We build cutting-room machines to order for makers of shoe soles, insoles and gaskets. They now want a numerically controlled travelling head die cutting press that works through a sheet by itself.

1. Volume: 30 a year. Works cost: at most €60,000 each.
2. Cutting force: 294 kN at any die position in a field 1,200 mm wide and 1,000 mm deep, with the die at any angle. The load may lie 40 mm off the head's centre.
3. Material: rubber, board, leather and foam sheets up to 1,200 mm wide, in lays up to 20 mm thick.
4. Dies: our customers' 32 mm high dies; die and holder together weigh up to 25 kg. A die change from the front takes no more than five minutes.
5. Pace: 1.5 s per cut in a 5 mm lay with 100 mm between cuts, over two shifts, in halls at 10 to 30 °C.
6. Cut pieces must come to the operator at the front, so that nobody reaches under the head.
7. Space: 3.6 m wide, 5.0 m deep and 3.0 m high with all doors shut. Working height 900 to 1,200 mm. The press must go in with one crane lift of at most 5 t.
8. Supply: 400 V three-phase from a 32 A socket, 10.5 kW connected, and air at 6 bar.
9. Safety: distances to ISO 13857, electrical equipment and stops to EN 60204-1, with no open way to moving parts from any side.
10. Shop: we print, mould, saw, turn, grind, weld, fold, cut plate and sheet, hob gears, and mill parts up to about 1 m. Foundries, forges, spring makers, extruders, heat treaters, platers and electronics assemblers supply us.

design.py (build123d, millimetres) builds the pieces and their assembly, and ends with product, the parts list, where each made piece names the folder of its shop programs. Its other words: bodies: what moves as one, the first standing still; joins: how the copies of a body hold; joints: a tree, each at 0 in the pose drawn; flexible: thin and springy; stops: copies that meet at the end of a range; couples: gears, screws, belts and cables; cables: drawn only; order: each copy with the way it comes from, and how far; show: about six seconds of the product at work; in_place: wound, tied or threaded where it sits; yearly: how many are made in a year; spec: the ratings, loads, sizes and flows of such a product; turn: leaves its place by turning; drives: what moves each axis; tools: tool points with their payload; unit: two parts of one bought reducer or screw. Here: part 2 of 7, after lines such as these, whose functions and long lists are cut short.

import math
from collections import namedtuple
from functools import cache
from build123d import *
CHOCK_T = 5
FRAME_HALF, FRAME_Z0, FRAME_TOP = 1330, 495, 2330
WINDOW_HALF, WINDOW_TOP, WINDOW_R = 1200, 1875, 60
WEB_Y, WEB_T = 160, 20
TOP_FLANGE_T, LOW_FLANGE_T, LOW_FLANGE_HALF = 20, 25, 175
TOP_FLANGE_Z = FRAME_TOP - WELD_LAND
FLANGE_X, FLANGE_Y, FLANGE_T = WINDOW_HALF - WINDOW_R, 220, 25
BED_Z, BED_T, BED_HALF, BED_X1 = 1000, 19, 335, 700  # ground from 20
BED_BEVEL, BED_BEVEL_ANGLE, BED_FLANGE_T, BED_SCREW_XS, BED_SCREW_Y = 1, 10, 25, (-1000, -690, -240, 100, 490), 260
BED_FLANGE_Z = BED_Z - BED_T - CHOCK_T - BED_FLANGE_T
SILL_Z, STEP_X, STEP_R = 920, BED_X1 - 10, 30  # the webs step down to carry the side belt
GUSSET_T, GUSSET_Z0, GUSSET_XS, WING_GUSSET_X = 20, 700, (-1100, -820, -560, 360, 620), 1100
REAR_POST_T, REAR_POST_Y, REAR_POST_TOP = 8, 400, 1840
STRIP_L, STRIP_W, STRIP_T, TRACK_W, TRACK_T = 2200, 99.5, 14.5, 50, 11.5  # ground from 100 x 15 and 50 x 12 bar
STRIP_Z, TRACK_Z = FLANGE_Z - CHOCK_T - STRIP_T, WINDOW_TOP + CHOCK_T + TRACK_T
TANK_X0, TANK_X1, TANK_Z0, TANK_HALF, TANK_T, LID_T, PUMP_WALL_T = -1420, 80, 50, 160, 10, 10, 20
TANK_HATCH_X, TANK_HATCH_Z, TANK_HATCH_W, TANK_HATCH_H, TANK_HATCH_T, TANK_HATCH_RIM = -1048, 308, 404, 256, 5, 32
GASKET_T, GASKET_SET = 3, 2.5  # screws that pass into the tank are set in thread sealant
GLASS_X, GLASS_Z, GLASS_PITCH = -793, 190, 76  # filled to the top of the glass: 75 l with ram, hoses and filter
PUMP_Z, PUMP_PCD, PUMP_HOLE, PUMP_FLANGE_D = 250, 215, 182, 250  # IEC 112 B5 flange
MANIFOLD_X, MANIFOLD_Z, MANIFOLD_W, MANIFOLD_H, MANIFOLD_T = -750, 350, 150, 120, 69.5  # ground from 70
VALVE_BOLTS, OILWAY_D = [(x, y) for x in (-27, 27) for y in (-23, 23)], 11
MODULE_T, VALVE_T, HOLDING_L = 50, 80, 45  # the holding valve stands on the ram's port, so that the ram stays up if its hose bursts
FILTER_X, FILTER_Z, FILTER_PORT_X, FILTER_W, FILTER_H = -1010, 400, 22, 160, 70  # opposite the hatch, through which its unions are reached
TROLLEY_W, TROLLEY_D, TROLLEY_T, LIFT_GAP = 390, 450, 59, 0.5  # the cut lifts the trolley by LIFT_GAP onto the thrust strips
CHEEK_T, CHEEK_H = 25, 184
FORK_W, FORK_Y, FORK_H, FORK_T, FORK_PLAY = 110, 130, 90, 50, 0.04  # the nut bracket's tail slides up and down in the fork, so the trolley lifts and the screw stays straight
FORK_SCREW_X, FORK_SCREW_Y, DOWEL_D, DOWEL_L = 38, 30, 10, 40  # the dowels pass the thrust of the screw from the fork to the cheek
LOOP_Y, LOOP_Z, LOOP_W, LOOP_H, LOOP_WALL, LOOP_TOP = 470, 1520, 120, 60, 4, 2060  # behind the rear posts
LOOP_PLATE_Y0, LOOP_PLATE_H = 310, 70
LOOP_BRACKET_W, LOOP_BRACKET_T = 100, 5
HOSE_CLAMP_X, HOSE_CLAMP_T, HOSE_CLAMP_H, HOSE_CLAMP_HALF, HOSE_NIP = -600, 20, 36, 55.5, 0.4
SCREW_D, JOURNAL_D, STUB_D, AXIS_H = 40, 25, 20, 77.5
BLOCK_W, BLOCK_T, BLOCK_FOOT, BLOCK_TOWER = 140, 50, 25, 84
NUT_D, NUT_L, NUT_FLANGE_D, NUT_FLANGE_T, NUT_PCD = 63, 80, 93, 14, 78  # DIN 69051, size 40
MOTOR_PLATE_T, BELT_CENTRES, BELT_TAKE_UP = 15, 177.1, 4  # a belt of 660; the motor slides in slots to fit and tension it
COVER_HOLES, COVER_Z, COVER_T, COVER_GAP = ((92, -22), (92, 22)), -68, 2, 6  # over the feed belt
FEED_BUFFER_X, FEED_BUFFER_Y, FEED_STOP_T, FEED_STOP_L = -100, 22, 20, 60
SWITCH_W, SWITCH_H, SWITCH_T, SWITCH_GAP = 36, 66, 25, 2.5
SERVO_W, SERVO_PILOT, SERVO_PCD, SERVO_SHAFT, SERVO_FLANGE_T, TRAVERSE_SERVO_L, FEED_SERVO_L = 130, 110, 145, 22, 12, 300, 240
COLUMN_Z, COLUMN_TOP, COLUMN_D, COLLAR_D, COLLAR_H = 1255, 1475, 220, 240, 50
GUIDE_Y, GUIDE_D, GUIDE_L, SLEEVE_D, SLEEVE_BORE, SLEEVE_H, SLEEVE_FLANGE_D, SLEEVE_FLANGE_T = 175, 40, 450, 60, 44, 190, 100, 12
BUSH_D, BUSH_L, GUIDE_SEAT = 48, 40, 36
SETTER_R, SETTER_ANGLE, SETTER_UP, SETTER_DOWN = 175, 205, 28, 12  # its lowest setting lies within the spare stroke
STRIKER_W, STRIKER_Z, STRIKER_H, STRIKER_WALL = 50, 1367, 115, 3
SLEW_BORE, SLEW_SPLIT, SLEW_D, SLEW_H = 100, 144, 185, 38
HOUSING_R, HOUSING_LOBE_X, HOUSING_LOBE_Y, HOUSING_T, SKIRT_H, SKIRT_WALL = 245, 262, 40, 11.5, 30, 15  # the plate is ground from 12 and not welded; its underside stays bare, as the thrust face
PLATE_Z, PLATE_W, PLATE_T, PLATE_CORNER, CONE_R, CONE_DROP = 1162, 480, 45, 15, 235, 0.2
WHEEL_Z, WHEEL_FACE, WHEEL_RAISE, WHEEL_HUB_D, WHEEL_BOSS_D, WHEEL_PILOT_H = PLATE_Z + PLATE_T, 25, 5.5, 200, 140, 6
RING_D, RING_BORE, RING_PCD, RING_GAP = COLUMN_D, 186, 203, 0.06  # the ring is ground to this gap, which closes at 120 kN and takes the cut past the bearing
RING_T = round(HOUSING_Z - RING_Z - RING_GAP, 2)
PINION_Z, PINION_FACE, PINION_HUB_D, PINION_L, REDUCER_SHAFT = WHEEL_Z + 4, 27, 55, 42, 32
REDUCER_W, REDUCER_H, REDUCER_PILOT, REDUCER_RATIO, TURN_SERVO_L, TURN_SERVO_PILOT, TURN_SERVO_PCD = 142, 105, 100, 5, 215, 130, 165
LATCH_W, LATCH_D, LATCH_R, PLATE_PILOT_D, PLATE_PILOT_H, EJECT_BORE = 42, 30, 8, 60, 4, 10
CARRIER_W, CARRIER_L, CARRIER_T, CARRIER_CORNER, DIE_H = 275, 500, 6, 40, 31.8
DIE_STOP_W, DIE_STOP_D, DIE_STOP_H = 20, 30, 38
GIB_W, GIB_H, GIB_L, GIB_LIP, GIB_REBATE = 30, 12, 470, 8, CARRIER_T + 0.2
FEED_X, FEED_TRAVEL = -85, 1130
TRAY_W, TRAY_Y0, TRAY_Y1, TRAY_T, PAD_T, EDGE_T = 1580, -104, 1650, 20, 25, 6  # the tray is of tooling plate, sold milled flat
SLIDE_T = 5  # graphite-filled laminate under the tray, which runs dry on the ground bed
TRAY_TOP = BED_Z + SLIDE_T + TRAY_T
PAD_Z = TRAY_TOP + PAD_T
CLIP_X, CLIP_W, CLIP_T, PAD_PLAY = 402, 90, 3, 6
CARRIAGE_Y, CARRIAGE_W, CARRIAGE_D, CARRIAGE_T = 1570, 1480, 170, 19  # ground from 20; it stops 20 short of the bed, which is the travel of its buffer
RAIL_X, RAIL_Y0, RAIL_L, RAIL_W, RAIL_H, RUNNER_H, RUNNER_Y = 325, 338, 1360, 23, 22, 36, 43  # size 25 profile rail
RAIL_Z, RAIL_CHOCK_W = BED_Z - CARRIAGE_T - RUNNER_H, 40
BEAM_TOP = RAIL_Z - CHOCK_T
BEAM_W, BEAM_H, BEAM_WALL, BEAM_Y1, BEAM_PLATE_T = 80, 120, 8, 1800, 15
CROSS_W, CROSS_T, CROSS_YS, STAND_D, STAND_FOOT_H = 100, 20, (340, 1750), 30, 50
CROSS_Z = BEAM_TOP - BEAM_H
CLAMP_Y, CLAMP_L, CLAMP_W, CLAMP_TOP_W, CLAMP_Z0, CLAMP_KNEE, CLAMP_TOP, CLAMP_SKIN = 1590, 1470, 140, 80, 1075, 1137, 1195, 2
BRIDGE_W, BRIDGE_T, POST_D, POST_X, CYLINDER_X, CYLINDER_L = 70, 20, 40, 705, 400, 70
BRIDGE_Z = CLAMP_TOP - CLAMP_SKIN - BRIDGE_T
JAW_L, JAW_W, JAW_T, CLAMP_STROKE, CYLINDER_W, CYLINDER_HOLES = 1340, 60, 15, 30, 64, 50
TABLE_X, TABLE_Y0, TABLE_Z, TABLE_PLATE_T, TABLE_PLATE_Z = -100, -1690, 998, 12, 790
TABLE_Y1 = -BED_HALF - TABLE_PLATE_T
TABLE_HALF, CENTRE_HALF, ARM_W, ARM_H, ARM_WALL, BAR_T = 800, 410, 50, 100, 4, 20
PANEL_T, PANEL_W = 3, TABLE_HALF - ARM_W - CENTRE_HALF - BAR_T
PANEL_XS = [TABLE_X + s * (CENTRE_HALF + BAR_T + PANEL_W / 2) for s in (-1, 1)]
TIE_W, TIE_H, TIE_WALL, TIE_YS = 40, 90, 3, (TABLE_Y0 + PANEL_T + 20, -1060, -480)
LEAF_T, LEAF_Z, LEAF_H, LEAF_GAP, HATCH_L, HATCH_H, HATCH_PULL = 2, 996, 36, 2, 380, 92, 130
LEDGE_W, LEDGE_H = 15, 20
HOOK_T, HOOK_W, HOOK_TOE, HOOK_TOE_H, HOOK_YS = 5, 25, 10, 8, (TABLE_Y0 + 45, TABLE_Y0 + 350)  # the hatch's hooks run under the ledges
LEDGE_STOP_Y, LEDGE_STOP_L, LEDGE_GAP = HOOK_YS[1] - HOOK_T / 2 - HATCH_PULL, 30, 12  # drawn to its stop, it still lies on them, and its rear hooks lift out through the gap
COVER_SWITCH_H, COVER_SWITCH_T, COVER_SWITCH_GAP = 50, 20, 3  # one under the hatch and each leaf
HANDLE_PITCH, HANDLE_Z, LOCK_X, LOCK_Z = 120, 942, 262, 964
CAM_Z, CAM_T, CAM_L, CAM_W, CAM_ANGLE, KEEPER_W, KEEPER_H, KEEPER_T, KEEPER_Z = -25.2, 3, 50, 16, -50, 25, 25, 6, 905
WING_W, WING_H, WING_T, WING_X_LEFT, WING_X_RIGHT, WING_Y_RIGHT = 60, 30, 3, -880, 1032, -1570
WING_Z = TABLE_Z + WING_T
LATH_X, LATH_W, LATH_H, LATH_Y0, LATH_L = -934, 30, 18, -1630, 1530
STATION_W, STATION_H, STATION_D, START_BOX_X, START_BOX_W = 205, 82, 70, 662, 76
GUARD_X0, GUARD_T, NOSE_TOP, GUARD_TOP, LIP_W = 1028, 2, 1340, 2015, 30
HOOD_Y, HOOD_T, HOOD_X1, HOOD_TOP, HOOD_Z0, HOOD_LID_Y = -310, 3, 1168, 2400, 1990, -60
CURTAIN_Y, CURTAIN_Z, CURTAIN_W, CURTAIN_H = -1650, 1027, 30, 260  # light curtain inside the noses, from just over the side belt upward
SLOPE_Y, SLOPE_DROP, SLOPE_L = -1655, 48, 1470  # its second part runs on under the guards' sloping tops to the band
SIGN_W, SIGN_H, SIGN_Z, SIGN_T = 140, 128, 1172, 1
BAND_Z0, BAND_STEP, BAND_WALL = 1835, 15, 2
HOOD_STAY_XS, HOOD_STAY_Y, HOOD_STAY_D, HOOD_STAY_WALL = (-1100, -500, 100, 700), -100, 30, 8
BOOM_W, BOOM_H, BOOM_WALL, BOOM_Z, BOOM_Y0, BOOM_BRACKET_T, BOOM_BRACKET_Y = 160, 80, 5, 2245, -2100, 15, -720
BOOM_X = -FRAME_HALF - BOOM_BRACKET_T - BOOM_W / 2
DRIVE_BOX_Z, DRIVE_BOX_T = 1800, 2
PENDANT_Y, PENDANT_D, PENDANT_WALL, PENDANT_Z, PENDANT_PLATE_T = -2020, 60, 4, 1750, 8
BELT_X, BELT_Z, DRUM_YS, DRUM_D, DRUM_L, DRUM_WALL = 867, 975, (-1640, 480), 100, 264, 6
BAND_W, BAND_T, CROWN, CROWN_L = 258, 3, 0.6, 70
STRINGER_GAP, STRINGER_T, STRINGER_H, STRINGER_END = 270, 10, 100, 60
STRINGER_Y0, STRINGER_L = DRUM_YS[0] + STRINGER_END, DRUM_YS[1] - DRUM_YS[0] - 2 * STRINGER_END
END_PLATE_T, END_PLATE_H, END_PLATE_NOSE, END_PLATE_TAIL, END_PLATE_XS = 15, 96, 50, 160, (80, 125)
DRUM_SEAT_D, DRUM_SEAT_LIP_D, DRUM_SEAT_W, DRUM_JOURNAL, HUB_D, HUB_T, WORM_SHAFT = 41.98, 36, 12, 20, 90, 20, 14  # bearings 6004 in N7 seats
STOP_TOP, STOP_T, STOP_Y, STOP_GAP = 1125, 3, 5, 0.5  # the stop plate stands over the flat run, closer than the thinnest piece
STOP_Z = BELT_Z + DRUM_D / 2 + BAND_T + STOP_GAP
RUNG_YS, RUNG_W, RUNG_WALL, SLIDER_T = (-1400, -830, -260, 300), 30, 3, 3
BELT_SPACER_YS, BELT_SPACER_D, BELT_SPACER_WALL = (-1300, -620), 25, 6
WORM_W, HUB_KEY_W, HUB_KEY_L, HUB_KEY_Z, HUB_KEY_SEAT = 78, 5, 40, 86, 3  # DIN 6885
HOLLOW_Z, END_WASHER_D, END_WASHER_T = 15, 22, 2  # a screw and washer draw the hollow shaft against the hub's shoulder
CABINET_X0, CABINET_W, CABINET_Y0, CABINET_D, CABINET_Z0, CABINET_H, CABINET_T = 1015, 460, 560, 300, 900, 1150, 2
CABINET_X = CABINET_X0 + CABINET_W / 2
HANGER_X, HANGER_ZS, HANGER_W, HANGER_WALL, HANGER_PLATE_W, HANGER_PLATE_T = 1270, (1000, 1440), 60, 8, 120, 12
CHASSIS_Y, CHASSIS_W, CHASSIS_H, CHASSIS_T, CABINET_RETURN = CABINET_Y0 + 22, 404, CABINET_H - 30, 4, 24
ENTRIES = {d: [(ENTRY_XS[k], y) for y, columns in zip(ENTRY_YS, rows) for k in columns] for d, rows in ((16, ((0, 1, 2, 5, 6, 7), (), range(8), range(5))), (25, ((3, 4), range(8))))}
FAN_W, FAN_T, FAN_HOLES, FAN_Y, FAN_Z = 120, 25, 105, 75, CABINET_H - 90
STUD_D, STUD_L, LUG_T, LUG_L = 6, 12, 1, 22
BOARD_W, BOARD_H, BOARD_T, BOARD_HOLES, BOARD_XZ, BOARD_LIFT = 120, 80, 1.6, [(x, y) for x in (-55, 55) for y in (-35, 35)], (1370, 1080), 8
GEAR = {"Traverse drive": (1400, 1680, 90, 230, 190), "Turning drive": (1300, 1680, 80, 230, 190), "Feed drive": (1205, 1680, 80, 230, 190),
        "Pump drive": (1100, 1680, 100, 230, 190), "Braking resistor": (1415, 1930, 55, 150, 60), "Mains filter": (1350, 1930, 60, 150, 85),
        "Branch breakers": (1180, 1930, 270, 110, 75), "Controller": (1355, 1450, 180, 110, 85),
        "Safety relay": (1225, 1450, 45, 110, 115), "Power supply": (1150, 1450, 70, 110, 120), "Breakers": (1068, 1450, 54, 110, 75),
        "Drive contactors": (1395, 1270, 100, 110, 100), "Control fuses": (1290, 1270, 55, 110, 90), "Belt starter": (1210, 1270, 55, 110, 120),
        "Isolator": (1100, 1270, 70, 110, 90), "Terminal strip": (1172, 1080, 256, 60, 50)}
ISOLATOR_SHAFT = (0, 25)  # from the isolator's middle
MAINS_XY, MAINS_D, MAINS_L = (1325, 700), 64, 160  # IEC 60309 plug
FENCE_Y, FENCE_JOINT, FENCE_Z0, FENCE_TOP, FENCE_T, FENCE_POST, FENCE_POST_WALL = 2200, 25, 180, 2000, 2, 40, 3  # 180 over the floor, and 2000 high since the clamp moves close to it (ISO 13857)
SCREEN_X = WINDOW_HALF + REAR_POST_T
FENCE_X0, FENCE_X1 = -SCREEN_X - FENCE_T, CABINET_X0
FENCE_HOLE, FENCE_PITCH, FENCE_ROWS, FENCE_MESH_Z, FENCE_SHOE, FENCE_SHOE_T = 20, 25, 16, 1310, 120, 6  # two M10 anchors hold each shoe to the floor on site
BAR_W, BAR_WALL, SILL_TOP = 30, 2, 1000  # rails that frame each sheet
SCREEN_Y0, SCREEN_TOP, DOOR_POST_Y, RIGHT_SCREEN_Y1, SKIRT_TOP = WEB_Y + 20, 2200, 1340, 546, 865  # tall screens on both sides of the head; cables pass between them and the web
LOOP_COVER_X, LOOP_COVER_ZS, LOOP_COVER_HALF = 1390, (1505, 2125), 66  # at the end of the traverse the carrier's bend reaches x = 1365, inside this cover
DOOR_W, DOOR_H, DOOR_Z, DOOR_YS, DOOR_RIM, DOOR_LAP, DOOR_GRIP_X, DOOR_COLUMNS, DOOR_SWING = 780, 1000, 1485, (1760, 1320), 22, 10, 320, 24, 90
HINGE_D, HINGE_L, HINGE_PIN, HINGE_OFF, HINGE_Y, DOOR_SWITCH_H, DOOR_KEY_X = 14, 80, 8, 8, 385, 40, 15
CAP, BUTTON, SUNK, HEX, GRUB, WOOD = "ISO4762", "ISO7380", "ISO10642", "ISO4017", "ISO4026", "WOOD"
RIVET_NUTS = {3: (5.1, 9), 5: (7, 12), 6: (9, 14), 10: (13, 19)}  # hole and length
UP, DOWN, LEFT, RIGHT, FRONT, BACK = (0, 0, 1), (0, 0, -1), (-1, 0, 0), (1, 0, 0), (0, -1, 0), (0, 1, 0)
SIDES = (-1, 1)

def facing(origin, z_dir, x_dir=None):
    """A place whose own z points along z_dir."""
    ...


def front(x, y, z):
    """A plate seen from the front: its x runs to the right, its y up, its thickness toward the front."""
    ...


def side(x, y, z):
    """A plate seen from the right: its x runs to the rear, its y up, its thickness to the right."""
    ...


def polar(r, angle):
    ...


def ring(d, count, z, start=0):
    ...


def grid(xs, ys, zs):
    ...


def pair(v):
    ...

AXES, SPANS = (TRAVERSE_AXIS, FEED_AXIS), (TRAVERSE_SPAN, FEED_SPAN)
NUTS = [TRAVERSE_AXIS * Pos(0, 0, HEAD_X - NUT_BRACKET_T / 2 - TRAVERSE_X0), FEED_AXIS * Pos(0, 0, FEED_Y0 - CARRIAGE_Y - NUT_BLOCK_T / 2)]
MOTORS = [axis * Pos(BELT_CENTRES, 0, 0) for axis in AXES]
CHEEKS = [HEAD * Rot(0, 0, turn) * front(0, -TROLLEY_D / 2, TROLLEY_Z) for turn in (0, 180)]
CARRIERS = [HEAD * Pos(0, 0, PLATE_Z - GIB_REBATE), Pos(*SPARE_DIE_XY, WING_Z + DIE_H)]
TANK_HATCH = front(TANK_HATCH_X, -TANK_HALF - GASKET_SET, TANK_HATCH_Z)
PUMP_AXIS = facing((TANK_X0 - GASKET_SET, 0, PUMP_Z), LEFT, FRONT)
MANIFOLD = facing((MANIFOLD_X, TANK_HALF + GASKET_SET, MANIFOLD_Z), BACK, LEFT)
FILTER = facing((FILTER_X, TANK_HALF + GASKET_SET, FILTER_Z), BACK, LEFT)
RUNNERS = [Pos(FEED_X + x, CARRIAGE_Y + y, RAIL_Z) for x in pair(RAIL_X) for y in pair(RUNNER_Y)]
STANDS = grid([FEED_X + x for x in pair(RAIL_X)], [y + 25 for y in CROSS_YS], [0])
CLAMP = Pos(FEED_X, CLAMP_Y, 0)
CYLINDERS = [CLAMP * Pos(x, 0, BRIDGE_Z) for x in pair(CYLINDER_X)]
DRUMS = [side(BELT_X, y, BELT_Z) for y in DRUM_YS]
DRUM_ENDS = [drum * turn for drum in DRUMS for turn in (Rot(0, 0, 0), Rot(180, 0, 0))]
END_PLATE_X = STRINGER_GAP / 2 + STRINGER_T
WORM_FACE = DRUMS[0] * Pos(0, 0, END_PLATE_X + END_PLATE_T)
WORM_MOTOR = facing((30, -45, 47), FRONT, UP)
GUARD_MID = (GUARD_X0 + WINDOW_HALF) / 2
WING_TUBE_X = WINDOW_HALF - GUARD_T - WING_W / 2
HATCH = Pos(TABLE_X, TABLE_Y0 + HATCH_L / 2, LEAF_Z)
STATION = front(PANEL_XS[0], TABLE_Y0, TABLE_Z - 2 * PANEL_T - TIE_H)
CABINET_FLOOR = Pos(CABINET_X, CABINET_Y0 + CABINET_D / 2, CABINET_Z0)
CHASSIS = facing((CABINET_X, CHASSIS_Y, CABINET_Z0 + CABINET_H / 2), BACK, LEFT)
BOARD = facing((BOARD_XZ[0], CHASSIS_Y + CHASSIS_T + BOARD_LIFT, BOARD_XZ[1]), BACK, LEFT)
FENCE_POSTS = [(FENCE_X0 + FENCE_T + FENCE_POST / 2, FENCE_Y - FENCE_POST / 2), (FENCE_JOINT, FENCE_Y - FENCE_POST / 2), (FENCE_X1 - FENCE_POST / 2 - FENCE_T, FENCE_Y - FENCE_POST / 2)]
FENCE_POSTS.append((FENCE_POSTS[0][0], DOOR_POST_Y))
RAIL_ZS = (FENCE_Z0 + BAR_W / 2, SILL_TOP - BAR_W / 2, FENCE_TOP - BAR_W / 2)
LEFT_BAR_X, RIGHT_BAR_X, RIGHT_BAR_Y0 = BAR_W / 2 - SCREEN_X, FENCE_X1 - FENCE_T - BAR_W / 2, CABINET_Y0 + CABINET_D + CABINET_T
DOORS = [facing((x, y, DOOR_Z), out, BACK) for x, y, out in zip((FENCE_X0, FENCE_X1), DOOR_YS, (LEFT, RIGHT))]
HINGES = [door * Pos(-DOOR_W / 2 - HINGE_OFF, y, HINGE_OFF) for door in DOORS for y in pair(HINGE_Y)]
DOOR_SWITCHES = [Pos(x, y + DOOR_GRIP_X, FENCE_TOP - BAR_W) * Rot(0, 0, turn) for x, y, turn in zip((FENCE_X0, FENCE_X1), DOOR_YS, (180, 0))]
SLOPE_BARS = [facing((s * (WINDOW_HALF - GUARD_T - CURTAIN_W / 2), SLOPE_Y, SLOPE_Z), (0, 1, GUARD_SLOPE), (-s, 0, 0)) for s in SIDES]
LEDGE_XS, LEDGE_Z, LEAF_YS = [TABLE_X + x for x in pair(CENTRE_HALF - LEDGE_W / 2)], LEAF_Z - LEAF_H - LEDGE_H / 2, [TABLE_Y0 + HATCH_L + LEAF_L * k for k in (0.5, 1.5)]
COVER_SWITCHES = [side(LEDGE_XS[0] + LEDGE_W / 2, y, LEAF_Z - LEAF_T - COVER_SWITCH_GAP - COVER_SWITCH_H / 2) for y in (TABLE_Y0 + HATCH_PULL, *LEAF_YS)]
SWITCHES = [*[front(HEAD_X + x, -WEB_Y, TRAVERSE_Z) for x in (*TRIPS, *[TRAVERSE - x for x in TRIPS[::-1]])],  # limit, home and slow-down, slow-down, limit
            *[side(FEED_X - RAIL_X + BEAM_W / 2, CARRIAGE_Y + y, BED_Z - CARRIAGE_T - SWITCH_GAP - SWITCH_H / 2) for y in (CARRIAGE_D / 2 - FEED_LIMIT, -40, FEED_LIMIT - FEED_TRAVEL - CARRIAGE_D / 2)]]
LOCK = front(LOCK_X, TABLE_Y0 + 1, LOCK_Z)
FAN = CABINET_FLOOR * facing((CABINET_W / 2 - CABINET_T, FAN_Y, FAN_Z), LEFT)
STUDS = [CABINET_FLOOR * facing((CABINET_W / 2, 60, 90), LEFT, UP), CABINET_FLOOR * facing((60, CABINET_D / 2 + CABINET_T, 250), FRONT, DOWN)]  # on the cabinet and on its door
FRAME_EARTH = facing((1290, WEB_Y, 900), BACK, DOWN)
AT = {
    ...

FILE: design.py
    "Front cross bar": [Pos(FEED_X, CROSS_YS[0], CROSS_Z - CROSS_T)], "Rear cross bar": [Pos(FEED_X, CROSS_YS[1], CROSS_Z - CROSS_T)],
    "Front feed stop": [side(FEED_X + FEED_BUFFER_X - FEED_STOP_T / 2, CROSS_YS[0] + CROSS_W / 2, CROSS_Z)],
    "Rear feed stop": [side(FEED_X + FEED_BUFFER_X - FEED_STOP_T / 2, CROSS_YS[1] - CROSS_W / 2, CROSS_Z)],
    "Stand": [Pos(p) * Pos(0, 0, STAND_FOOT_H) for p in STANDS], "Stand foot": [Pos(p) for p in STANDS], "Stand nut": [Pos(p) * Pos(0, 0, STAND_FOOT_H - 14.8) for p in STANDS],
    "Rail chock": [Pos(FEED_X + x, RAIL_Y0, BEAM_TOP) for x in pair(RAIL_X)], "Rail": [Pos(FEED_X + x, RAIL_Y0, RAIL_Z) for x in pair(RAIL_X)], "Runner": RUNNERS,
    "Carriage": [Pos(FEED_X, CARRIAGE_Y, BED_Z - CARRIAGE_T)], "Slide sheet": [Pos(FEED_X, TRAY_Y0, BED_Z)],
    "Tray": [Pos(FEED_X, TRAY_Y0, BED_Z + SLIDE_T)], "Cutting pad": [Pos(FEED_X, TRAY_Y0, TRAY_TOP)],
    "Tray edge": [front(FEED_X, TRAY_Y0, BED_Z + 1)], "Pad clip": [side(CLIP_X - CLIP_W / 2, TRAY_Y0 - EDGE_T, PAD_Z)],
    "Clamp post": [CLAMP * Pos(x, 0, TRAY_TOP) for x in pair(POST_X)], "Clamp bridge": [CLAMP * Pos(0, 0, BRIDGE_Z)],
    "Clamp cylinder": CYLINDERS, "Clamp rod": CYLINDERS, "Clamp jaw": [CLAMP * Pos(0, 0, PAD_Z + CLAMP_STROKE)],
    "Clamp cover": [CLAMP * Rot(0, 0, turn) * side(0, 0, CLAMP_Z0) for turn in (0, 180)],
    "Clamp cover end": [CLAMP * Rot(0, 0, turn) * side(CLAMP_L / 2 - CLAMP_SKIN, 0, CLAMP_Z0) for turn in (0, 180)],
    # table
    "Table plate": [front(0, -BED_HALF, TABLE_PLATE_Z)],
    "Left table arm": [front(TABLE_X - TABLE_HALF + ARM_W / 2, TABLE_Y1, TABLE_Z - ARM_H / 2)], "Right table arm": [front(TABLE_X + TABLE_HALF - ARM_W / 2, TABLE_Y1, TABLE_Z - ARM_H / 2)],
    "Arm cap": [front(TABLE_X + x, TABLE_Y0 + PANEL_T, TABLE_Z - ARM_H / 2) for x in pair(TABLE_HALF - ARM_W / 2)],
    "Table bar": [front(TABLE_X + x, TABLE_Y1, TABLE_Z - ARM_H / 2) for x in pair(CENTRE_HALF + BAR_T / 2)],
    "Front tie": [side(x - PANEL_W / 2, TIE_YS[0], TABLE_Z - PANEL_T - TIE_H / 2) for x in PANEL_XS],
    "Table tie": [side(x - PANEL_W / 2, y, TABLE_Z - PANEL_T - TIE_H / 2) for x in PANEL_XS for y in TIE_YS[1:]],
    "Ledge": [front(x, TABLE_Y1, LEDGE_Z) for x in LEDGE_XS], "Front ledge": [side(x - LEDGE_W / 2, LEDGE_STOP_Y, LEDGE_Z) for x in LEDGE_XS], "Cover switch": COVER_SWITCHES,
    "Hatch hook": [facing((TABLE_X + s * (CENTRE_HALF - LEDGE_W), y + s * HOOK_T / 2, LEAF_Z), (0, -s, 0), (s, 0, 0)) for y in HOOK_YS for s in SIDES],
    "Left wing tube": [front(-WING_TUBE_X, TABLE_Y1, TABLE_Z - WING_H / 2)], "Right wing tube": [front(WING_TUBE_X, TABLE_Y1, TABLE_Z - WING_H / 2)],
    "Wing cap": [front(x, TABLE_Y0 + PANEL_T, TABLE_Z - WING_H / 2) for x in pair(WING_TUBE_X)],
    "Wing tie": [side(-WING_TUBE_X + WING_W / 2, TABLE_Y0 + PANEL_T + WING_H / 2, TABLE_Z - WING_H / 2)],
    "Left wing": [Pos(-WINDOW_HALF + GUARD_T, TABLE_Y0, TABLE_Z)], "Right wing": [Pos(WING_X_RIGHT, WING_Y_RIGHT, TABLE_Z)],
    "Table panel": [side(x - PANEL_W / 2 + 1, TABLE_Y0, TABLE_Z) for x in PANEL_XS],
    "Table leaf": [Pos(TABLE_X, y, LEAF_Z) for y in LEAF_YS], "Table hatch": [HATCH],
    "Hatch handle": [front(TABLE_X, TABLE_Y0 + 1, HANDLE_Z)], "Hatch lock": [LOCK], "Lock nut": [facing((LOCK_X, TABLE_Y0 + 1 + LEAF_T, LOCK_Z), BACK)],
    "Lock plug": [PLUG := LOCK * Rot(0, 0, CAM_ANGLE)], "Lock cam": [PLUG * Pos(0, 0, CAM_Z)], "Lock keeper": [front(TABLE_X + CENTRE_HALF, TABLE_Y0 - CAM_Z - CAM_T, KEEPER_Z)],
    "Guide lath": [Pos(LATH_X, LATH_Y0, WING_Z)],
    "Button station": [STATION], "Off button": [STATION * Pos(-60, -STATION_H / 2 - 4, 0)], "On button": [STATION * Pos(-10, -STATION_H / 2 - 4, 0)],
    "Stop collar": [STOP := STATION * Pos(45, -STATION_H / 2 - 2, 0)], "Stop button": [STOP],
    "Start box": [START := front(START_BOX_X, TABLE_Y0, TABLE_Z - ARM_H)], "Start button": [START * Pos(0, -START_BOX_W / 2 - 14, 0)],
    # guards, hood and boom
    "Guard side": [side(x, TABLE_Y0, WING_Z) for x in (-WINDOW_HALF, WINDOW_HALF - GUARD_T)],
    "Guard roof": [side(x, TABLE_Y0, WING_Z) for x in (-WINDOW_HALF, GUARD_X0)], "Guard lip": [side(x, TABLE_Y0, WING_Z) for x in (-GUARD_X0 - GUARD_T, GUARD_X0)],
    "Curtain mirror": [Pos(GUARD_T + CURTAIN_W / 2 - WINDOW_HALF, CURTAIN_Y, CURTAIN_Z)], "Light curtain": [Pos(WINDOW_HALF - GUARD_T - CURTAIN_W / 2, CURTAIN_Y, CURTAIN_Z) * Rot(0, 0, 180)],
    "Slope mirror": SLOPE_BARS[:1], "Slope curtain": SLOPE_BARS[1:], "Sign plate": [front(x, TABLE_Y0, SIGN_Z) for x in pair(GUARD_MID)],
    "Hood front": [front(0, HOOD_Y + HOOD_T, HOOD_Z0)], "Hood lid": [Pos(0, HOOD_Y + HOOD_T, HOOD_TOP - HOOD_T)], "Hood end": [side(HOOD_X1 - HOOD_T, HOOD_Y + HOOD_T, HOOD_Z0)],
    "Band rail": [side(-GUARD_X0 + 2, HOOD_Y - BAND_STEP / 2, GUARD_TOP - 2 - BAND_STEP / 2)], "Band": [front(0, HOOD_Y - BAND_STEP, BAND_Z0)],
    "Hood stay": [Pos(x, HOOD_STAY_Y, TOP_FLANGE_Z) for x in HOOD_STAY_XS],
    "Boom": [front(BOOM_X, WEB_Y, BOOM_Z + BOOM_H / 2)], "Boom cap": [front(BOOM_X, BOOM_Y0, BOOM_Z + BOOM_H / 2)],
    "Boom grommet": [Pos(BOOM_X, PENDANT_Y, BOOM_Z)], "Pendant tube": [Pos(BOOM_X, PENDANT_Y, PENDANT_Z)], "Pendant plate": [Pos(BOOM_X, PENDANT_Y, PENDANT_Z - PENDANT_PLATE_T)],
    "Console": [CONSOLE := Pos(BOOM_X, PENDANT_Y, PENDANT_Z - PENDANT_PLATE_T)], "Console screen": [CONSOLE],
    "Drive box": [Pos(BOOM_X - BOOM_W / 2, 0, DRIVE_BOX_Z)], "Drive box floor": [Pos(BOOM_X - BOOM_W / 2, 0, DRIVE_BOX_Z)],
    # side belt
    "Left stringer": [side(BELT_X - END_PLATE_X, STRINGER_Y0, SILL_Z)], "Right stringer": [side(BELT_X + STRINGER_GAP / 2, STRINGER_Y0, SILL_Z)],
    "Rung": [side(BELT_X - STRINGER_GAP / 2, y, BELT_Z + DRUM_D / 2 - SLIDER_T - RUNG_W / 2 - 2) for y in RUNG_YS],
    "Slider bed": [Pos(BELT_X, STRINGER_Y0, BELT_Z + DRUM_D / 2 - SLIDER_T - 2)], "Belt spacer": [side(TABLE_X + TABLE_HALF, y, BELT_Z - 15) for y in BELT_SPACER_YS],
    "Drum": DRUMS, "Drive hub": (HUBS := [end * Pos(0, 0, DRUM_L / 2 - HUB_T) for end in DRUM_ENDS])[:1], "Drum hub": HUBS[1:],
    "Drum bearing inner": (DRUM_SEATS := [end * Pos(0, 0, END_PLATE_X) for end in DRUM_ENDS]), "Drum bearing outer": DRUM_SEATS,
    "Drive plate": DRUM_SEATS[:1], "Nose plate": DRUM_SEATS[1:2], "Take-up plate": [seat * Rot(0, 0, 180) for seat in DRUM_SEATS[2:]],
    "Take-up lug": [front(BELT_X + x, DRUM_YS[1] - END_PLATE_TAIL - 15, BELT_Z) for x in pair(END_PLATE_X + END_PLATE_T / 2)],
    "Side belt": [DRUMS[0] * Pos(0, 0, -BAND_W / 2)], "Stop plate": [front(BELT_X, DRUM_YS[0] + STOP_Y, STOP_Z)],
    "Worm box": [WORM_FACE], "Belt motor": [WORM_FACE * WORM_MOTOR], "Worm output": [WORM_FACE], "Hub washer": [WORM_FACE * Pos(0, 0, WORM_W)],
    "Hub key": [HUBS[0] * facing((0, WORM_SHAFT / 2 - HUB_KEY_SEAT, HUB_KEY_Z), BACK)],
    # cabinet and fence
    "Cabinet": [CABINET_FLOOR], "Cabinet floor": [CABINET_FLOOR], "Cabinet roof": [CABINET_FLOOR * Pos(0, 0, CABINET_H - CABINET_T)],
    "Cabinet door": [facing((CABINET_X, CABINET_Y0 + CABINET_D, CABINET_Z0 + CABINET_H / 2), BACK, LEFT)], "Chassis": [CHASSIS],
    "Isolator handle": [HANDLE := facing((GEAR["Isolator"][0], CABINET_Y0 + CABINET_D + CABINET_T, GEAR["Isolator"][1]), BACK, LEFT) * Pos(ISOLATOR_SHAFT)],
    "Handle nut": [HANDLE * Pos(0, 0, -CABINET_T - 10)],
    "Chassis spacer": [CHASSIS * Pos(p) * Rot(180, 0, 0) for p in grid(pair(185), pair(CHASSIS_H / 2 - 14), [0])],
    **{f"{name} M{d}": [CABINET_FLOOR * Pos(*xy, z) for xy in spots] for d, spots in ENTRIES.items() for name, z in (("Cable gland", 0), ("Gland nut", CABINET_T))}, "Cabinet fan": [FAN],
    "Earth stud": STUDS, "Earth lug": [*[stud * Pos(0, 0, CABINET_T) for stud in STUDS], FRAME_EARTH], "Earth nut": [stud * Pos(0, 0, CABINET_T + LUG_T) for stud in STUDS],
    "Valve board": [BOARD], "Board spacer": [BOARD * Pos(*xy, -BOARD_LIFT) for xy in BOARD_HOLES],
    **{name: [facing((x, CHASSIS_Y + CHASSIS_T, z), BACK, LEFT)] for name, (x, z, *_) in GEAR.items()},
    "Mains plug": [facing((MAINS_XY[0], MAINS_XY[1] + 300, MAINS_D / 2), BACK)],
    "Air unit": [facing((-WINDOW_HALF - 65, WEB_Y, 1250), BACK, LEFT)], "Lubricator": [facing((-WINDOW_HALF - 65, WEB_Y, 1600), BACK, LEFT)],
    "Left fence post": [Pos(*FENCE_POSTS[0], FENCE_SHOE_T)], "Middle fence post": [Pos(*FENCE_POSTS[1], FENCE_SHOE_T)], "Right fence post": [Pos(*FENCE_POSTS[2], FENCE_SHOE_T)],
    "Door post": [Pos(*FENCE_POSTS[3], FENCE_SHOE_T)], "Fence shoe": [Pos(xy) for xy in FENCE_POSTS],

    "Left rear fence": [front(FENCE_X0, FENCE_Y + FENCE_T, FENCE_Z0)], "Right rear fence": [front(FENCE_JOINT, FENCE_Y + FENCE_T, FENCE_Z0)],
    "Left fence": [side(FENCE_X0, 0, 0)], "Right fence": [side(FENCE_X1 - FENCE_T, 0, 0)], "Left screen": [side(FENCE_X0, 0, 0)], "Right screen": [Pos(0, 0, 0)],
    "Loop cover": [front(SCREEN_X + FENCE_T, LOOP_Y + LOOP_COVER_HALF, 0)], "Loop cover side": [front(SCREEN_X + FENCE_T, y, 0) for y in (LOOP_Y - LOOP_COVER_HALF, LOOP_Y + LOOP_COVER_HALF + FENCE_T)],
    "Short rail": [*[front(LEFT_BAR_X, DOOR_POST_Y - FENCE_POST / 2 - 1, z) for z in (*RAIL_ZS[:2], SCREEN_TOP - BAR_W / 2)],
                   *[side(FENCE_JOINT + FENCE_POST / 2 + 5, FENCE_Y - BAR_W / 2, z) for z in RAIL_ZS[::2]]],
    "Rear rail": [side(FENCE_POSTS[0][0] + FENCE_POST / 2 + 1, FENCE_Y - BAR_W / 2, z) for z in RAIL_ZS[::2]],
    "Left rail": [front(LEFT_BAR_X, FENCE_Y - FENCE_POST - 1, z) for z in RAIL_ZS], "Right rail": [front(RIGHT_BAR_X, FENCE_Y - FENCE_POST - 1, z) for z in RAIL_ZS],
    "Door jamb": [Pos(RIGHT_BAR_X, DOOR_YS[1] + y, SILL_TOP) for y in pair(DOOR_W / 2 - DOOR_LAP + BAR_W / 2 + 2)],
    "Guard door": DOORS, "Hinge base": HINGES, "Hinge leaf": HINGES, "Door handle": [door * Pos(DOOR_GRIP_X, 0, FENCE_T) * Rot(0, 0, 90) for door in DOORS],
    "Door switch": DOOR_SWITCHES, "Door key": DOOR_SWITCHES,
}

# ---- Screws. grip: what lies between the seat and the thread; wall: the thickness that is tapped through (0: blind); sunk: how far the seat lies under the face
Fixing = namedtuple("Fixing", "kind d length grip seats wall sunk")


def screws(kind, d, length, grip, points, out, places=(Location(),), wall=0, sunk=0):
    """Screws whose heads sit at points and look along out, at each of the places."""
    return Fixing(kind, d, length, grip, [place * facing(p, out) for place in places for p in points], wall, sunk)


FRAME_GUARD_ZS, FENCE_ZS, CABINET_ZS, SCREEN_ZS = (1060, 1420, 1780), (300, 800, 1260, 1760), (1050, 1480, 1910), (1100, 1810)
TANK_HATCH_SCREWS = [(x * 27, y * 57, TANK_HATCH_T) for x in range(-7, 8, 2) for y in range(-2, 3) if abs(x) == 7 or abs(y) == 2]
FORK_SCREWS = [(x, FORK_Y + y) for x in pair(FORK_SCREW_X) for y in pair(FORK_SCREW_Y)]
LOOP_SCREW_XS = [LOOP_PLATE_Y0 - LOOP_Y + y for y in (18, 72)]
SKIRT_R, LOBE_MID = HOUSING_R - SKIRT_WALL / 2, HOUSING_LOBE_X - SKIRT_WALL / 2
SKIRT_SCREWS = [*[(*polar(SKIRT_R, a), 0) for a in (45, 110, 175, 240)], (60, -SKIRT_R, 0), (LOBE_MID, -60, 0)]
FIX = {
    "Track screw": screws(SUNK, 10, 60, STRIP_T + FLANGE_T + 2 * CHOCK_T, grid(range(-1050, 1051, 300), pair(183), [STRIP_Z]), DOWN, wall=TRACK_T),
    "Bed screw": screws(CAP, 8, 40, BED_FLANGE_T + CHOCK_T, grid(BED_SCREW_XS, pair(BED_SCREW_Y), [BED_FLANGE_Z]), DOWN),
    "Hatch screw": screws(HEX, 6, 16, TANK_HATCH_T + GASKET_SET, TANK_HATCH_SCREWS, UP, [TANK_HATCH], TANK_T),
    "Glass screw": screws(HEX, 10, 30, 17, grid([0], pair(GLASS_PITCH / 2), [17]), UP, AT["Sight glass"], TANK_T),
    "Pump screw": screws(HEX, 12, 50, 28 + GASKET_SET, ring(PUMP_PCD, 4, 28, 45), UP, [PUMP_AXIS], PUMP_WALL_T),
    "Manifold screw": screws(CAP, 8, 80, MANIFOLD_T + GASKET_SET, grid(pair(60), pair(45), [MANIFOLD_T]), UP, [MANIFOLD], TANK_T),
    "Valve screw": screws(CAP, 6, 90, MODULE_T + 30, [(*xy, MANIFOLD_T + MODULE_T + 30) for xy in VALVE_BOLTS], UP, [MANIFOLD]),
    "Filter screw": screws(CAP, 8, 20, 8 + GASKET_SET, grid(pair(FILTER_W / 2 - 14), [0], [8]), UP, [FILTER], TANK_T),
    "Cheek screw": screws(CAP, 12, 35, 12, grid(pair(175), (14, 43), [12]), UP, CHEEKS, sunk=13),
    "Bracket screw": screws(CAP, 12, 70, FORK_T, [(*xy, CHEEK_T + FORK_T) for xy in FORK_SCREWS], UP, CHEEKS[:1], CHEEK_T),
    "Loop bracket screw": screws(CAP, 12, 25, LOOP_BRACKET_T, [(*xy, CHEEK_T + LOOP_BRACKET_T) for xy in FORK_SCREWS], UP, CHEEKS[1:], CHEEK_T),
    "Distributor screw": screws(CAP, 5, 30, 22, grid(pair(40), [12], [-22]), DOWN, AT["Oil distributor"]),
    "Left loop screw": screws(HEX, 8, 16, REAR_POST_T, grid(LOOP_SCREW_XS, [-LOOP_PLATE_H / 2], [REAR_POST_T]), UP, AT["Loop end plate"][:1], REAR_POST_T),
    "Right loop screw": screws(HEX, 8, 16, REAR_POST_T, grid(LOOP_SCREW_XS, [-LOOP_PLATE_H / 2], [0]), DOWN, AT["Loop end plate"][1:], REAR_POST_T),
    "Block screw": screws(CAP, 10, 45, BLOCK_FOOT, grid(pair(57), [BLOCK_FOOT - AXIS_H], (12, 38)), BACK, AT["Screw block"], WEB_T),
    "Motor plate screw": screws(SUNK, 8, 30, MOTOR_PLATE_T, grid(pair(31), pair(31), [-MOTOR_PLATE_T]), DOWN, AXES),
    "Servo screw": screws(CAP, 8, 40, SERVO_FLANGE_T + MOTOR_PLATE_T, ring(SERVO_PCD, 4, SERVO_FLANGE_T, 45), UP, MOTORS),
    "Belt cover screw": screws(CAP, 6, 65, COVER_T - COVER_Z - MOTOR_PLATE_T, [(*xy, 0) for xy in COVER_HOLES], DOWN, AT["Belt cover"], MOTOR_PLATE_T),
    "Hose clamp screw": screws(CAP, 4, 40, HOSE_CLAMP_H, grid(pair(HOSE_CLAMP_HALF - 5), [HOSE_CLAMP_H], [HOSE_CLAMP_T / 2]), BACK, AT["Hose clamp"], LOOP_BRACKET_T),
    "Nut screw": screws(CAP, 8, 30, NUT_FLANGE_T, ring(NUT_PCD, 4, -NUT_FLANGE_T, 45), DOWN, NUTS),
    "Screw pulley grub": screws(GRUB, 6, 10, 0, [(0, -STUB_D / 2 - 10, -6)], FRONT, AT["Screw pulley"], 10),
    "Motor pulley grub": screws(GRUB, 6, 10, 0, [(0, -SERVO_SHAFT / 2 - 10, -6)], FRONT, AT["Motor pulley"], 10),
    "Switch screw": screws(CAP, 4, 20, 12, grid(pair(12), [8 - SWITCH_H / 2], [12]), UP, SWITCHES, sunk=SWITCH_T - 12),
    "Rod screw": screws(CAP, 12, 65, 45, ring(120, 4, 45, 45), UP, AT["Trolley"], sunk=TROLLEY_T - 45),
    "Guide screw": screws(CAP, 12, 30, 45 - GUIDE_SEAT, [(0, GUIDE_Y, 45)], UP, AT["Trolley"], sunk=TROLLEY_T - 45),
    "Sleeve screw": screws(CAP, 8, 20, SLEEVE_FLANGE_T, ring(82, 4, SLEEVE_FLANGE_T, 45), UP, AT["Sleeve flange"], HOUSING_T),
    "Setter screw": screws(CAP, 6, 20, 8, grid((-22, 40), pair(52), [-8]), DOWN, AT["Stroke setter"]),
    "Striker screw": screws(CAP, 6, 40, SETTER_R - (COLLAR_D + STRIKER_W) / 2 + STRIKER_WALL, grid([0], pair(10), [SETTER_R - (COLLAR_D + STRIKER_W) / 2 + STRIKER_WALL]), UP, AT["Striker spacer"]),
    "Probe screw": screws(CAP, 5, 16, 6, grid(pair(24), [0], [-6]), DOWN, AT["Stroke probe"]),
    "Probe foot screw": screws(CAP, 5, 16, 6, grid(pair(16), [0], [6]), UP, AT["Probe rod"], HOUSING_T),
    "Slewing screw": screws(CAP, 6, 50, SLEW_H, ring(165, 8, 0, 22.5), DOWN, AT["Column"]),
    "Housing screw": screws(SUNK, 8, 25, HOUSING_T - 0.5, ring(RING_PCD, 8, 0.5), DOWN, AT["Housing plate"], sunk=0.5),
    "Skirt screw": screws(BUTTON, 5, 40, SKIRT_H, SKIRT_SCREWS, DOWN, AT["Housing skirt"], HOUSING_T),
    "Rib screw": screws(SUNK, 4, 20, HOUSING_T, grid((-35, -12), [-HOUSING_T], [4]), FRONT, AT["Housing rib"]),
    "Ring screw": screws(SUNK, 5, 12, RING_T - 0.5, ring(RING_PCD, 4, RING_T - 0.5), UP, AT["Thrust ring"], sunk=0.5),
    "Reducer screw": screws(SUNK, 8, 25, HOUSING_T, grid(pair(48), pair(48), [-HOUSING_T]), DOWN, [REDUCER]),
    "Turning servo screw": screws(CAP, 10, 25, SERVO_FLANGE_T, ring(TURN_SERVO_PCD, 4, SERVO_FLANGE_T, 45), UP, [TURN_MOTOR]),
    "Pinion grub": screws(GRUB, 6, 10, 0, [(0, REDUCER_SHAFT / 2 + 10, PINION_L - 7)], BACK, AT["Pinion"], 10),
    "Wheel screw": screws(CAP, 8, 55, COLUMN_Z - WHEEL_Z - 9, ring(122, 6, 9), DOWN, AT["Gear wheel"], sunk=9),
    "Head plate screw": screws(CAP, 12, 50, PLATE_T - 13, ring(170, 6, 13), DOWN, AT["Head plate"], WHEEL_RAISE + WHEEL_FACE, 13),
    "Gib screw": screws(SUNK, 6, 25, GIB_H, grid([(GIB_W - GIB_LIP) / 2], (-195, 0, 195), [-GIB_H]), DOWN, AT["Gib"]),
    "Latch screw": screws(CAP, 5, 35, LATCH_D - 6, grid(pair(13), [6 - LATCH_D / 2], [24]), FRONT, AT["Die latch"], sunk=6),
    "Die stop screw": screws(CAP, 6, 40, DIE_STOP_D, grid([DIE_STOP_D], (10, 28), [DIE_STOP_W / 2]), RIGHT, AT["Die stop"]),
    "Die screw": screws(SUNK, 5, 12, CARRIER_T, grid(pair(24), (-70, 60), [CARRIER_T]), UP, CARRIERS, 8),
    "Feeder screw": screws(HEX, 12, 35, BEAM_PLATE_T, grid(pair(62), pair(40), [0]), DOWN, AT["Beam plate"], WEB_T),
    "Rail screw": screws(CAP, 6, 25, RAIL_H - 9 + CHOCK_T, grid([0], range(20, RAIL_L, 60), [RAIL_H - 9]), UP, AT["Rail"], BEAM_WALL, 9),
    "Runner screw": screws(SUNK, 6, 25, CARRIAGE_T - 1.5, grid(pair(17.5), pair(17.5), [RUNNER_H + CARRIAGE_T - 1.5]), UP, RUNNERS, sunk=1.5),
    "Nut block screw": screws(SUNK, 12, 40, CARRIAGE_T, grid(pair(32), [0], [CARRIAGE_T]), UP, AT["Carriage"]),
    "Tray screw": screws(HEX, 12, 40, CARRIAGE_T + SLIDE_T, grid((-520, -180, 180, 520), [-60], [0]), DOWN, AT["Carriage"], TRAY_T),
    "Post screw": screws(HEX, 12, 65, CARRIAGE_T + SLIDE_T + TRAY_T, grid(pair(POST_X), [0], [BED_Z - CARRIAGE_T]), DOWN, [CLAMP]),
    "Bridge screw": screws(SUNK, 12, 40, BRIDGE_T, grid(pair(POST_X), [0], [BRIDGE_T]), UP, AT["Clamp bridge"]),
    "Cylinder screw": screws(CAP, 6, 75, CYLINDER_L - 8, grid(pair(CYLINDER_HOLES / 2), pair(CYLINDER_HOLES / 2), [8 - CYLINDER_L]), DOWN, CYLINDERS, BRIDGE_T, 8),
    "Jaw screw": screws(SUNK, 10, 25, JAW_T, grid(pair(CYLINDER_X), [0], [0]), DOWN, AT["Clamp jaw"]),
    "Cover screw": screws(BUTTON, 6, 12, CLAMP_SKIN, grid((-600, -100, 100, 600), [0], [CLAMP_TOP]), UP, [CLAMP]),
    "Edge screw": screws(SUNK, 6, 20, EDGE_T, grid(range(-700, 701, 280), [SLIDE_T + TRAY_T / 2 - 1], [EDGE_T]), UP, AT["Tray edge"]),
    "Clip screw": screws(BUTTON, 5, 20, EDGE_T + CLIP_T, grid([CLIP_X + x for x in pair(30)], [TRAY_Y0 - EDGE_T - CLIP_T], [TRAY_TOP - TRAY_T / 2]), FRONT),
    "Table screw": screws(HEX, 10, 25, TABLE_PLATE_T, grid(GUSSET_XS, [TABLE_Y1], (815, 930)) + grid([WING_GUSSET_X], [TABLE_Y1], (815, 875)), FRONT),
    "Panel screw": screws(BUTTON, 6, 16, PANEL_T, grid([PANEL_XS[1] + x for x in pair(115)], TIE_YS[:1], [STATION.position.Z]), DOWN, wall=TIE_WALL),
    "Station screw": screws(BUTTON, 6, 20, PANEL_T + 3, grid([PANEL_XS[0] + x for x in pair(115)], TIE_YS[:1], [STATION.position.Z - 3]), DOWN, wall=TIE_WALL),
    "Start box screw": screws(BUTTON, 5, 16, 4, grid([13], [-4], (-75, -100)), FRONT, [START], ARM_WALL),
    "Handle screw": screws(BUTTON, 6, 12, LEAF_T, grid(pair(HANDLE_PITCH / 2), [0], [-LEAF_T]), DOWN, AT["Hatch handle"]),
    "Cam screw": screws(BUTTON, 4, 10, CAM_T, [(0, 0, 0)], DOWN, AT["Lock cam"]),
    "Curtain screw": screws(BUTTON, 5, 10, GUARD_T, grid([-CURTAIN_W / 2 - GUARD_T], [0], (25, CURTAIN_H - 25)), LEFT, AT["Curtain mirror"] + AT["Light curtain"]),
    "Slope screw": screws(BUTTON, 5, 10, GUARD_T, grid([-CURTAIN_W / 2 - GUARD_T], [0], (25, SLOPE_L - 225, SLOPE_L - 25)), LEFT, SLOPE_BARS),
    "Cover switch screw": screws(CAP, 4, 20, 12, grid(pair(12), [LEDGE_Z - COVER_SWITCHES[0].position.Z], [12]), UP, COVER_SWITCHES, sunk=COVER_SWITCH_T - 12),
    "Lath screw": screws(WOOD, 4, 16, WING_T, grid([0], (100, 650, 1200), [-WING_T]), DOWN, AT["Guide lath"]),
    "Left guard screw": screws(BUTTON, 6, 16, GUARD_T, grid([-WINDOW_HALF], (-1600, -1000, -420), [TABLE_Z - WING_H / 2]), LEFT, wall=WING_T),
    "Right guard screw": screws(BUTTON, 6, 16, GUARD_T, grid([WINDOW_HALF], (-1600, -1000, -420), [TABLE_Z - WING_H / 2]), RIGHT, wall=WING_T),
    "Left upright screw": screws(BUTTON, 8, 16, GUARD_T, grid([GUARD_T - WINDOW_HALF], [WEB_T / 2 - WEB_Y], FRAME_GUARD_ZS), RIGHT),
    "Right upright screw": screws(BUTTON, 8, 16, GUARD_T, grid([WINDOW_HALF - GUARD_T], [WEB_T / 2 - WEB_Y], FRAME_GUARD_ZS), LEFT),
    "Sign screw": screws(BUTTON, 3, 10, SIGN_T, grid(pair(SIGN_W / 2 - 6), pair(SIGN_H / 2 - 6), [SIGN_T]), UP, AT["Sign plate"], GUARD_T),
    "Hood screw": screws(HEX, 10, 90, HOOD_TOP - TOP_FLANGE_Z, grid(HOOD_STAY_XS, [HOOD_STAY_Y], [HOOD_TOP]), UP, wall=TOP_FLANGE_T),
    "Boom screw": screws(CAP, 10, 30, BOOM_BRACKET_T, grid([-FRAME_HALF], (-690, -630, -590, -530, -270, -200), [BOOM_Z + BOOM_H / 2]), RIGHT, wall=BOOM_WALL),
    "Console screw": screws(CAP, 6, 16, PENDANT_PLATE_T, grid(pair(30), pair(50), [PENDANT_PLATE_T]), UP, [CONSOLE]),
    "Box screw": screws(BUTTON, 6, 16, DRIVE_BOX_T, grid([BOOM_X - BOOM_W / 2 - DRIVE_BOX_T], (-260, -80, 100), [BOOM_Z + 30]), LEFT, wall=BOOM_WALL),
    "Box rear screw": screws(BUTTON, 6, 12, DRIVE_BOX_T, grid([25 - FRAME_HALF], [WEB_Y + DRIVE_BOX_T], (1880, 2180)), BACK),
    "Belt frame screw": screws(CAP, 8, 35, BELT_X - END_PLATE_X - TABLE_X - TABLE_HALF + ARM_WALL, [(0, 0, -ARM_WALL)], DOWN, AT["Belt spacer"], STRINGER_T),
    "End plate screw": screws(HEX, 8, 25, END_PLATE_T, grid(END_PLATE_XS, [0], [END_PLATE_T]), UP, AT["Drive plate"] + AT["Nose plate"] + AT["Take-up plate"], STRINGER_T),
    "Take-up screw": screws(GRUB, 8, 60, 30, [(0, 0, 45)], UP, AT["Take-up lug"], 15),  # turned by a key from its end; the end plate screws then clamp the setting
    "Worm box screw": screws(BUTTON, 5, 25, END_PLATE_T, grid(pair(23), pair(23), [-END_PLATE_T]), DOWN, [WORM_FACE]),
    "Hub screw": screws(BUTTON, 5, 12, END_WASHER_T + 2, [(0, 0, END_WASHER_T)], UP, AT["Hub washer"]),
    "Stop plate screw": screws(BUTTON, 5, 12, STOP_T, grid(pair(END_PLATE_X + END_PLATE_T / 2), (25, 75), [STOP_T]), UP, AT["Stop plate"]),
    "Cabinet screw": screws(CAP, 8, 12, CABINET_T, grid(pair(46), pair(46), [-CABINET_T]), DOWN, AT["Hanger plate"], HANGER_PLATE_T),
    "Chassis screw": screws(CAP, 6, 10, CHASSIS_T, [(0, 0, -CHASSIS_T)], DOWN, AT["Chassis spacer"]),
    "Spacer screw": screws(BUTTON, 6, 10, CABINET_T, [(0, 0, CHASSIS_Y - CABINET_Y0)], UP, AT["Chassis spacer"]),
    "Switchgear screw": screws(CAP, 4, 8, 3, [(x, CHASSIS_Y + CHASSIS_T + 3, z + s * (h / 2 + 7)) for x, z, w, h, d in GEAR.values() for s in SIDES], BACK, wall=CHASSIS_T),
    "Board screw": screws(CAP, 3, 14, BOARD_T + BOARD_LIFT, [(*xy, BOARD_T) for xy in BOARD_HOLES], UP, [BOARD], CHASSIS_T),
    "Door screw": screws(BUTTON, 5, 12, CABINET_T, grid(pair(CABINET_W / 2 - 13), (55 - CABINET_H / 2, 0, CABINET_H / 2 - 55), [CABINET_T]), UP, AT["Cabinet door"], CABINET_T),
    "Fan screw": screws(BUTTON, 4, 12, CABINET_T, grid(pair(FAN_HOLES / 2), pair(FAN_HOLES / 2), [-CABINET_T]), DOWN, [FAN]),
    "Earth screw": screws(HEX, 6, 12, LUG_T, [(0, 0, LUG_T)], UP, [FRAME_EARTH]),
    "Service screw": screws(CAP, 6, 16, 5, grid([0], pair(100), [5]), UP, AT["Air unit"] + AT["Lubricator"]),
    "Rear fence screw": screws(BUTTON, 6, 16, FENCE_T, grid([FENCE_POSTS[0][0], *(FENCE_JOINT + x for x in pair(9)), FENCE_POSTS[2][0]], [FENCE_Y + FENCE_T], (260, 860, 1470, 1920)), BACK, wall=FENCE_POST_WALL),
    "Left fence screw": screws(BUTTON, 6, 16, FENCE_T, grid([FENCE_X0], (DOOR_POST_Y + 9, FENCE_POSTS[0][1]), FENCE_ZS), LEFT, wall=FENCE_POST_WALL),
    "Screen post screw": screws(BUTTON, 6, 16, FENCE_T, grid([FENCE_X0], [DOOR_POST_Y - 9], (260, 1200, SCREEN_TOP - 60)), LEFT, wall=FENCE_POST_WALL),
    "Right fence screw": screws(BUTTON, 6, 16, FENCE_T, grid([FENCE_X1], [FENCE_POSTS[2][1]], FENCE_ZS), RIGHT, wall=FENCE_POST_WALL),
    "Fence frame screw": screws(BUTTON, 6, 10, FENCE_T, grid([FENCE_X0], (300, REAR_POST_Y - 20), SCREEN_ZS), LEFT, wall=REAR_POST_T),
    "Right screen screw": screws(BUTTON, 6, 10, FENCE_T, grid([-FENCE_X0], (300, REAR_POST_Y - 20), SCREEN_ZS), RIGHT, wall=REAR_POST_T),
    "Screen foot screw": screws(BUTTON, 6, 16, FENCE_T, grid([FENCE_X1 + FENCE_T], [RIGHT_BAR_Y0 + 28], FENCE_ZS[:2]), RIGHT, wall=FENCE_T),
    "Door handle screw": screws(BUTTON, 6, 12, FENCE_T, grid(pair(HANDLE_PITCH / 2), [0], [-FENCE_T]), DOWN, AT["Door handle"]),
    "Door switch screw": screws(CAP, 5, 50, DOOR_SWITCH_H, grid([-FENCE_T - BAR_W / 2], pair(33), [-DOOR_SWITCH_H]), DOWN, DOOR_SWITCHES, BAR_WALL),
    "Door key screw": screws(BUTTON, 4, 6, FENCE_T, grid([FENCE_T], pair(DOOR_KEY_X), [-DOOR_SWITCH_H / 2]), RIGHT, DOOR_SWITCHES, 5),
    "Fence cabinet screw": screws(BUTTON, 5, 12, FENCE_T, grid([FENCE_X1 - FENCE_T], [CABINET_Y0 + CABINET_D - 40], CABINET_ZS), LEFT, wall=CABINET_T),
}

# The uses of each screw. One that serves in several places is named by its kind and size
SCREW_KINDS = {CAP: "Cap screw", BUTTON: "Button screw", SUNK: "Countersunk screw", HEX: "Hexagon screw", GRUB: "Grub screw"}
ALIKE = {name: [other for other in FIX if FIX[other][:3] == fix[:3]] for name, fix in FIX.items()}
USES = {f"{SCREW_KINDS[fix.kind]} M{fix.d}x{fix.length}" if ALIKE[name][1:] else name: ALIKE[name] for name, fix in FIX.items()}

# Screws that go into rivet nuts, since the wall is too thin to tap, and the copy that holds each nut
RIVETED = {"Panel screw": ["Front tie-2"] * 2, "Station screw": ["Front tie-1"] * 2, "Start box screw": ["Right table arm-1"] * 2, "Left guard screw": ["Left wing tube-1"] * 3,
           "Right guard screw": ["Right wing tube-1"] * 3, "Sign screw": ["Guard roof-1"] * 4 + ["Guard roof-2"] * 4, "Boom screw": ["Boom-1"] * 6, "Box screw": ["Boom-1"] * 3,
           "Door screw": ["Cabinet-1"] * 6, "Fence cabinet screw": ["Cabinet-1"] * 3, "Left fence screw": ["Door post-1"] * 4 + ["Left fence post-1"] * 4, "Right fence screw": ["Right fence post-1"] * 4,
           "Rear fence screw": ["Left fence post-1"] * 4 + ["Middle fence post-1"] * 8 + ["Right fence post-1"] * 4, "Screen post screw": ["Door post-1"] * 3,
           "Screen foot screw": ["Right fence-1"] * 2, "Door switch screw": ["Left rail-3"] * 2 + ["Right rail-3"] * 2}
RIVETS = {d: [(seat * Pos(0, 0, -FIX[name].grip), host) for name, hosts in RIVETED.items() if FIX[name].d == d for seat, host in zip(FIX[name].seats, hosts)] for d in RIVET_NUTS}
AT.update({f"Rivet nut M{d}": [place for place, host in nuts] for d, nuts in RIVETS.items()})


# ---- Features that many pieces use
CUT, BASE = Mode.SUBTRACT, (Align.CENTER, Align.CENTER, Align.MIN)


def block(x0, x1, y0, y1, z0, z1, mode=Mode.ADD):
    with Locations(((x0 + x1) / 2, (y0 + y1) / 2, (z0 + z1) / 2)):
        Box(x1 - x0, y1 - y0, z1 - z0, mode=mode)
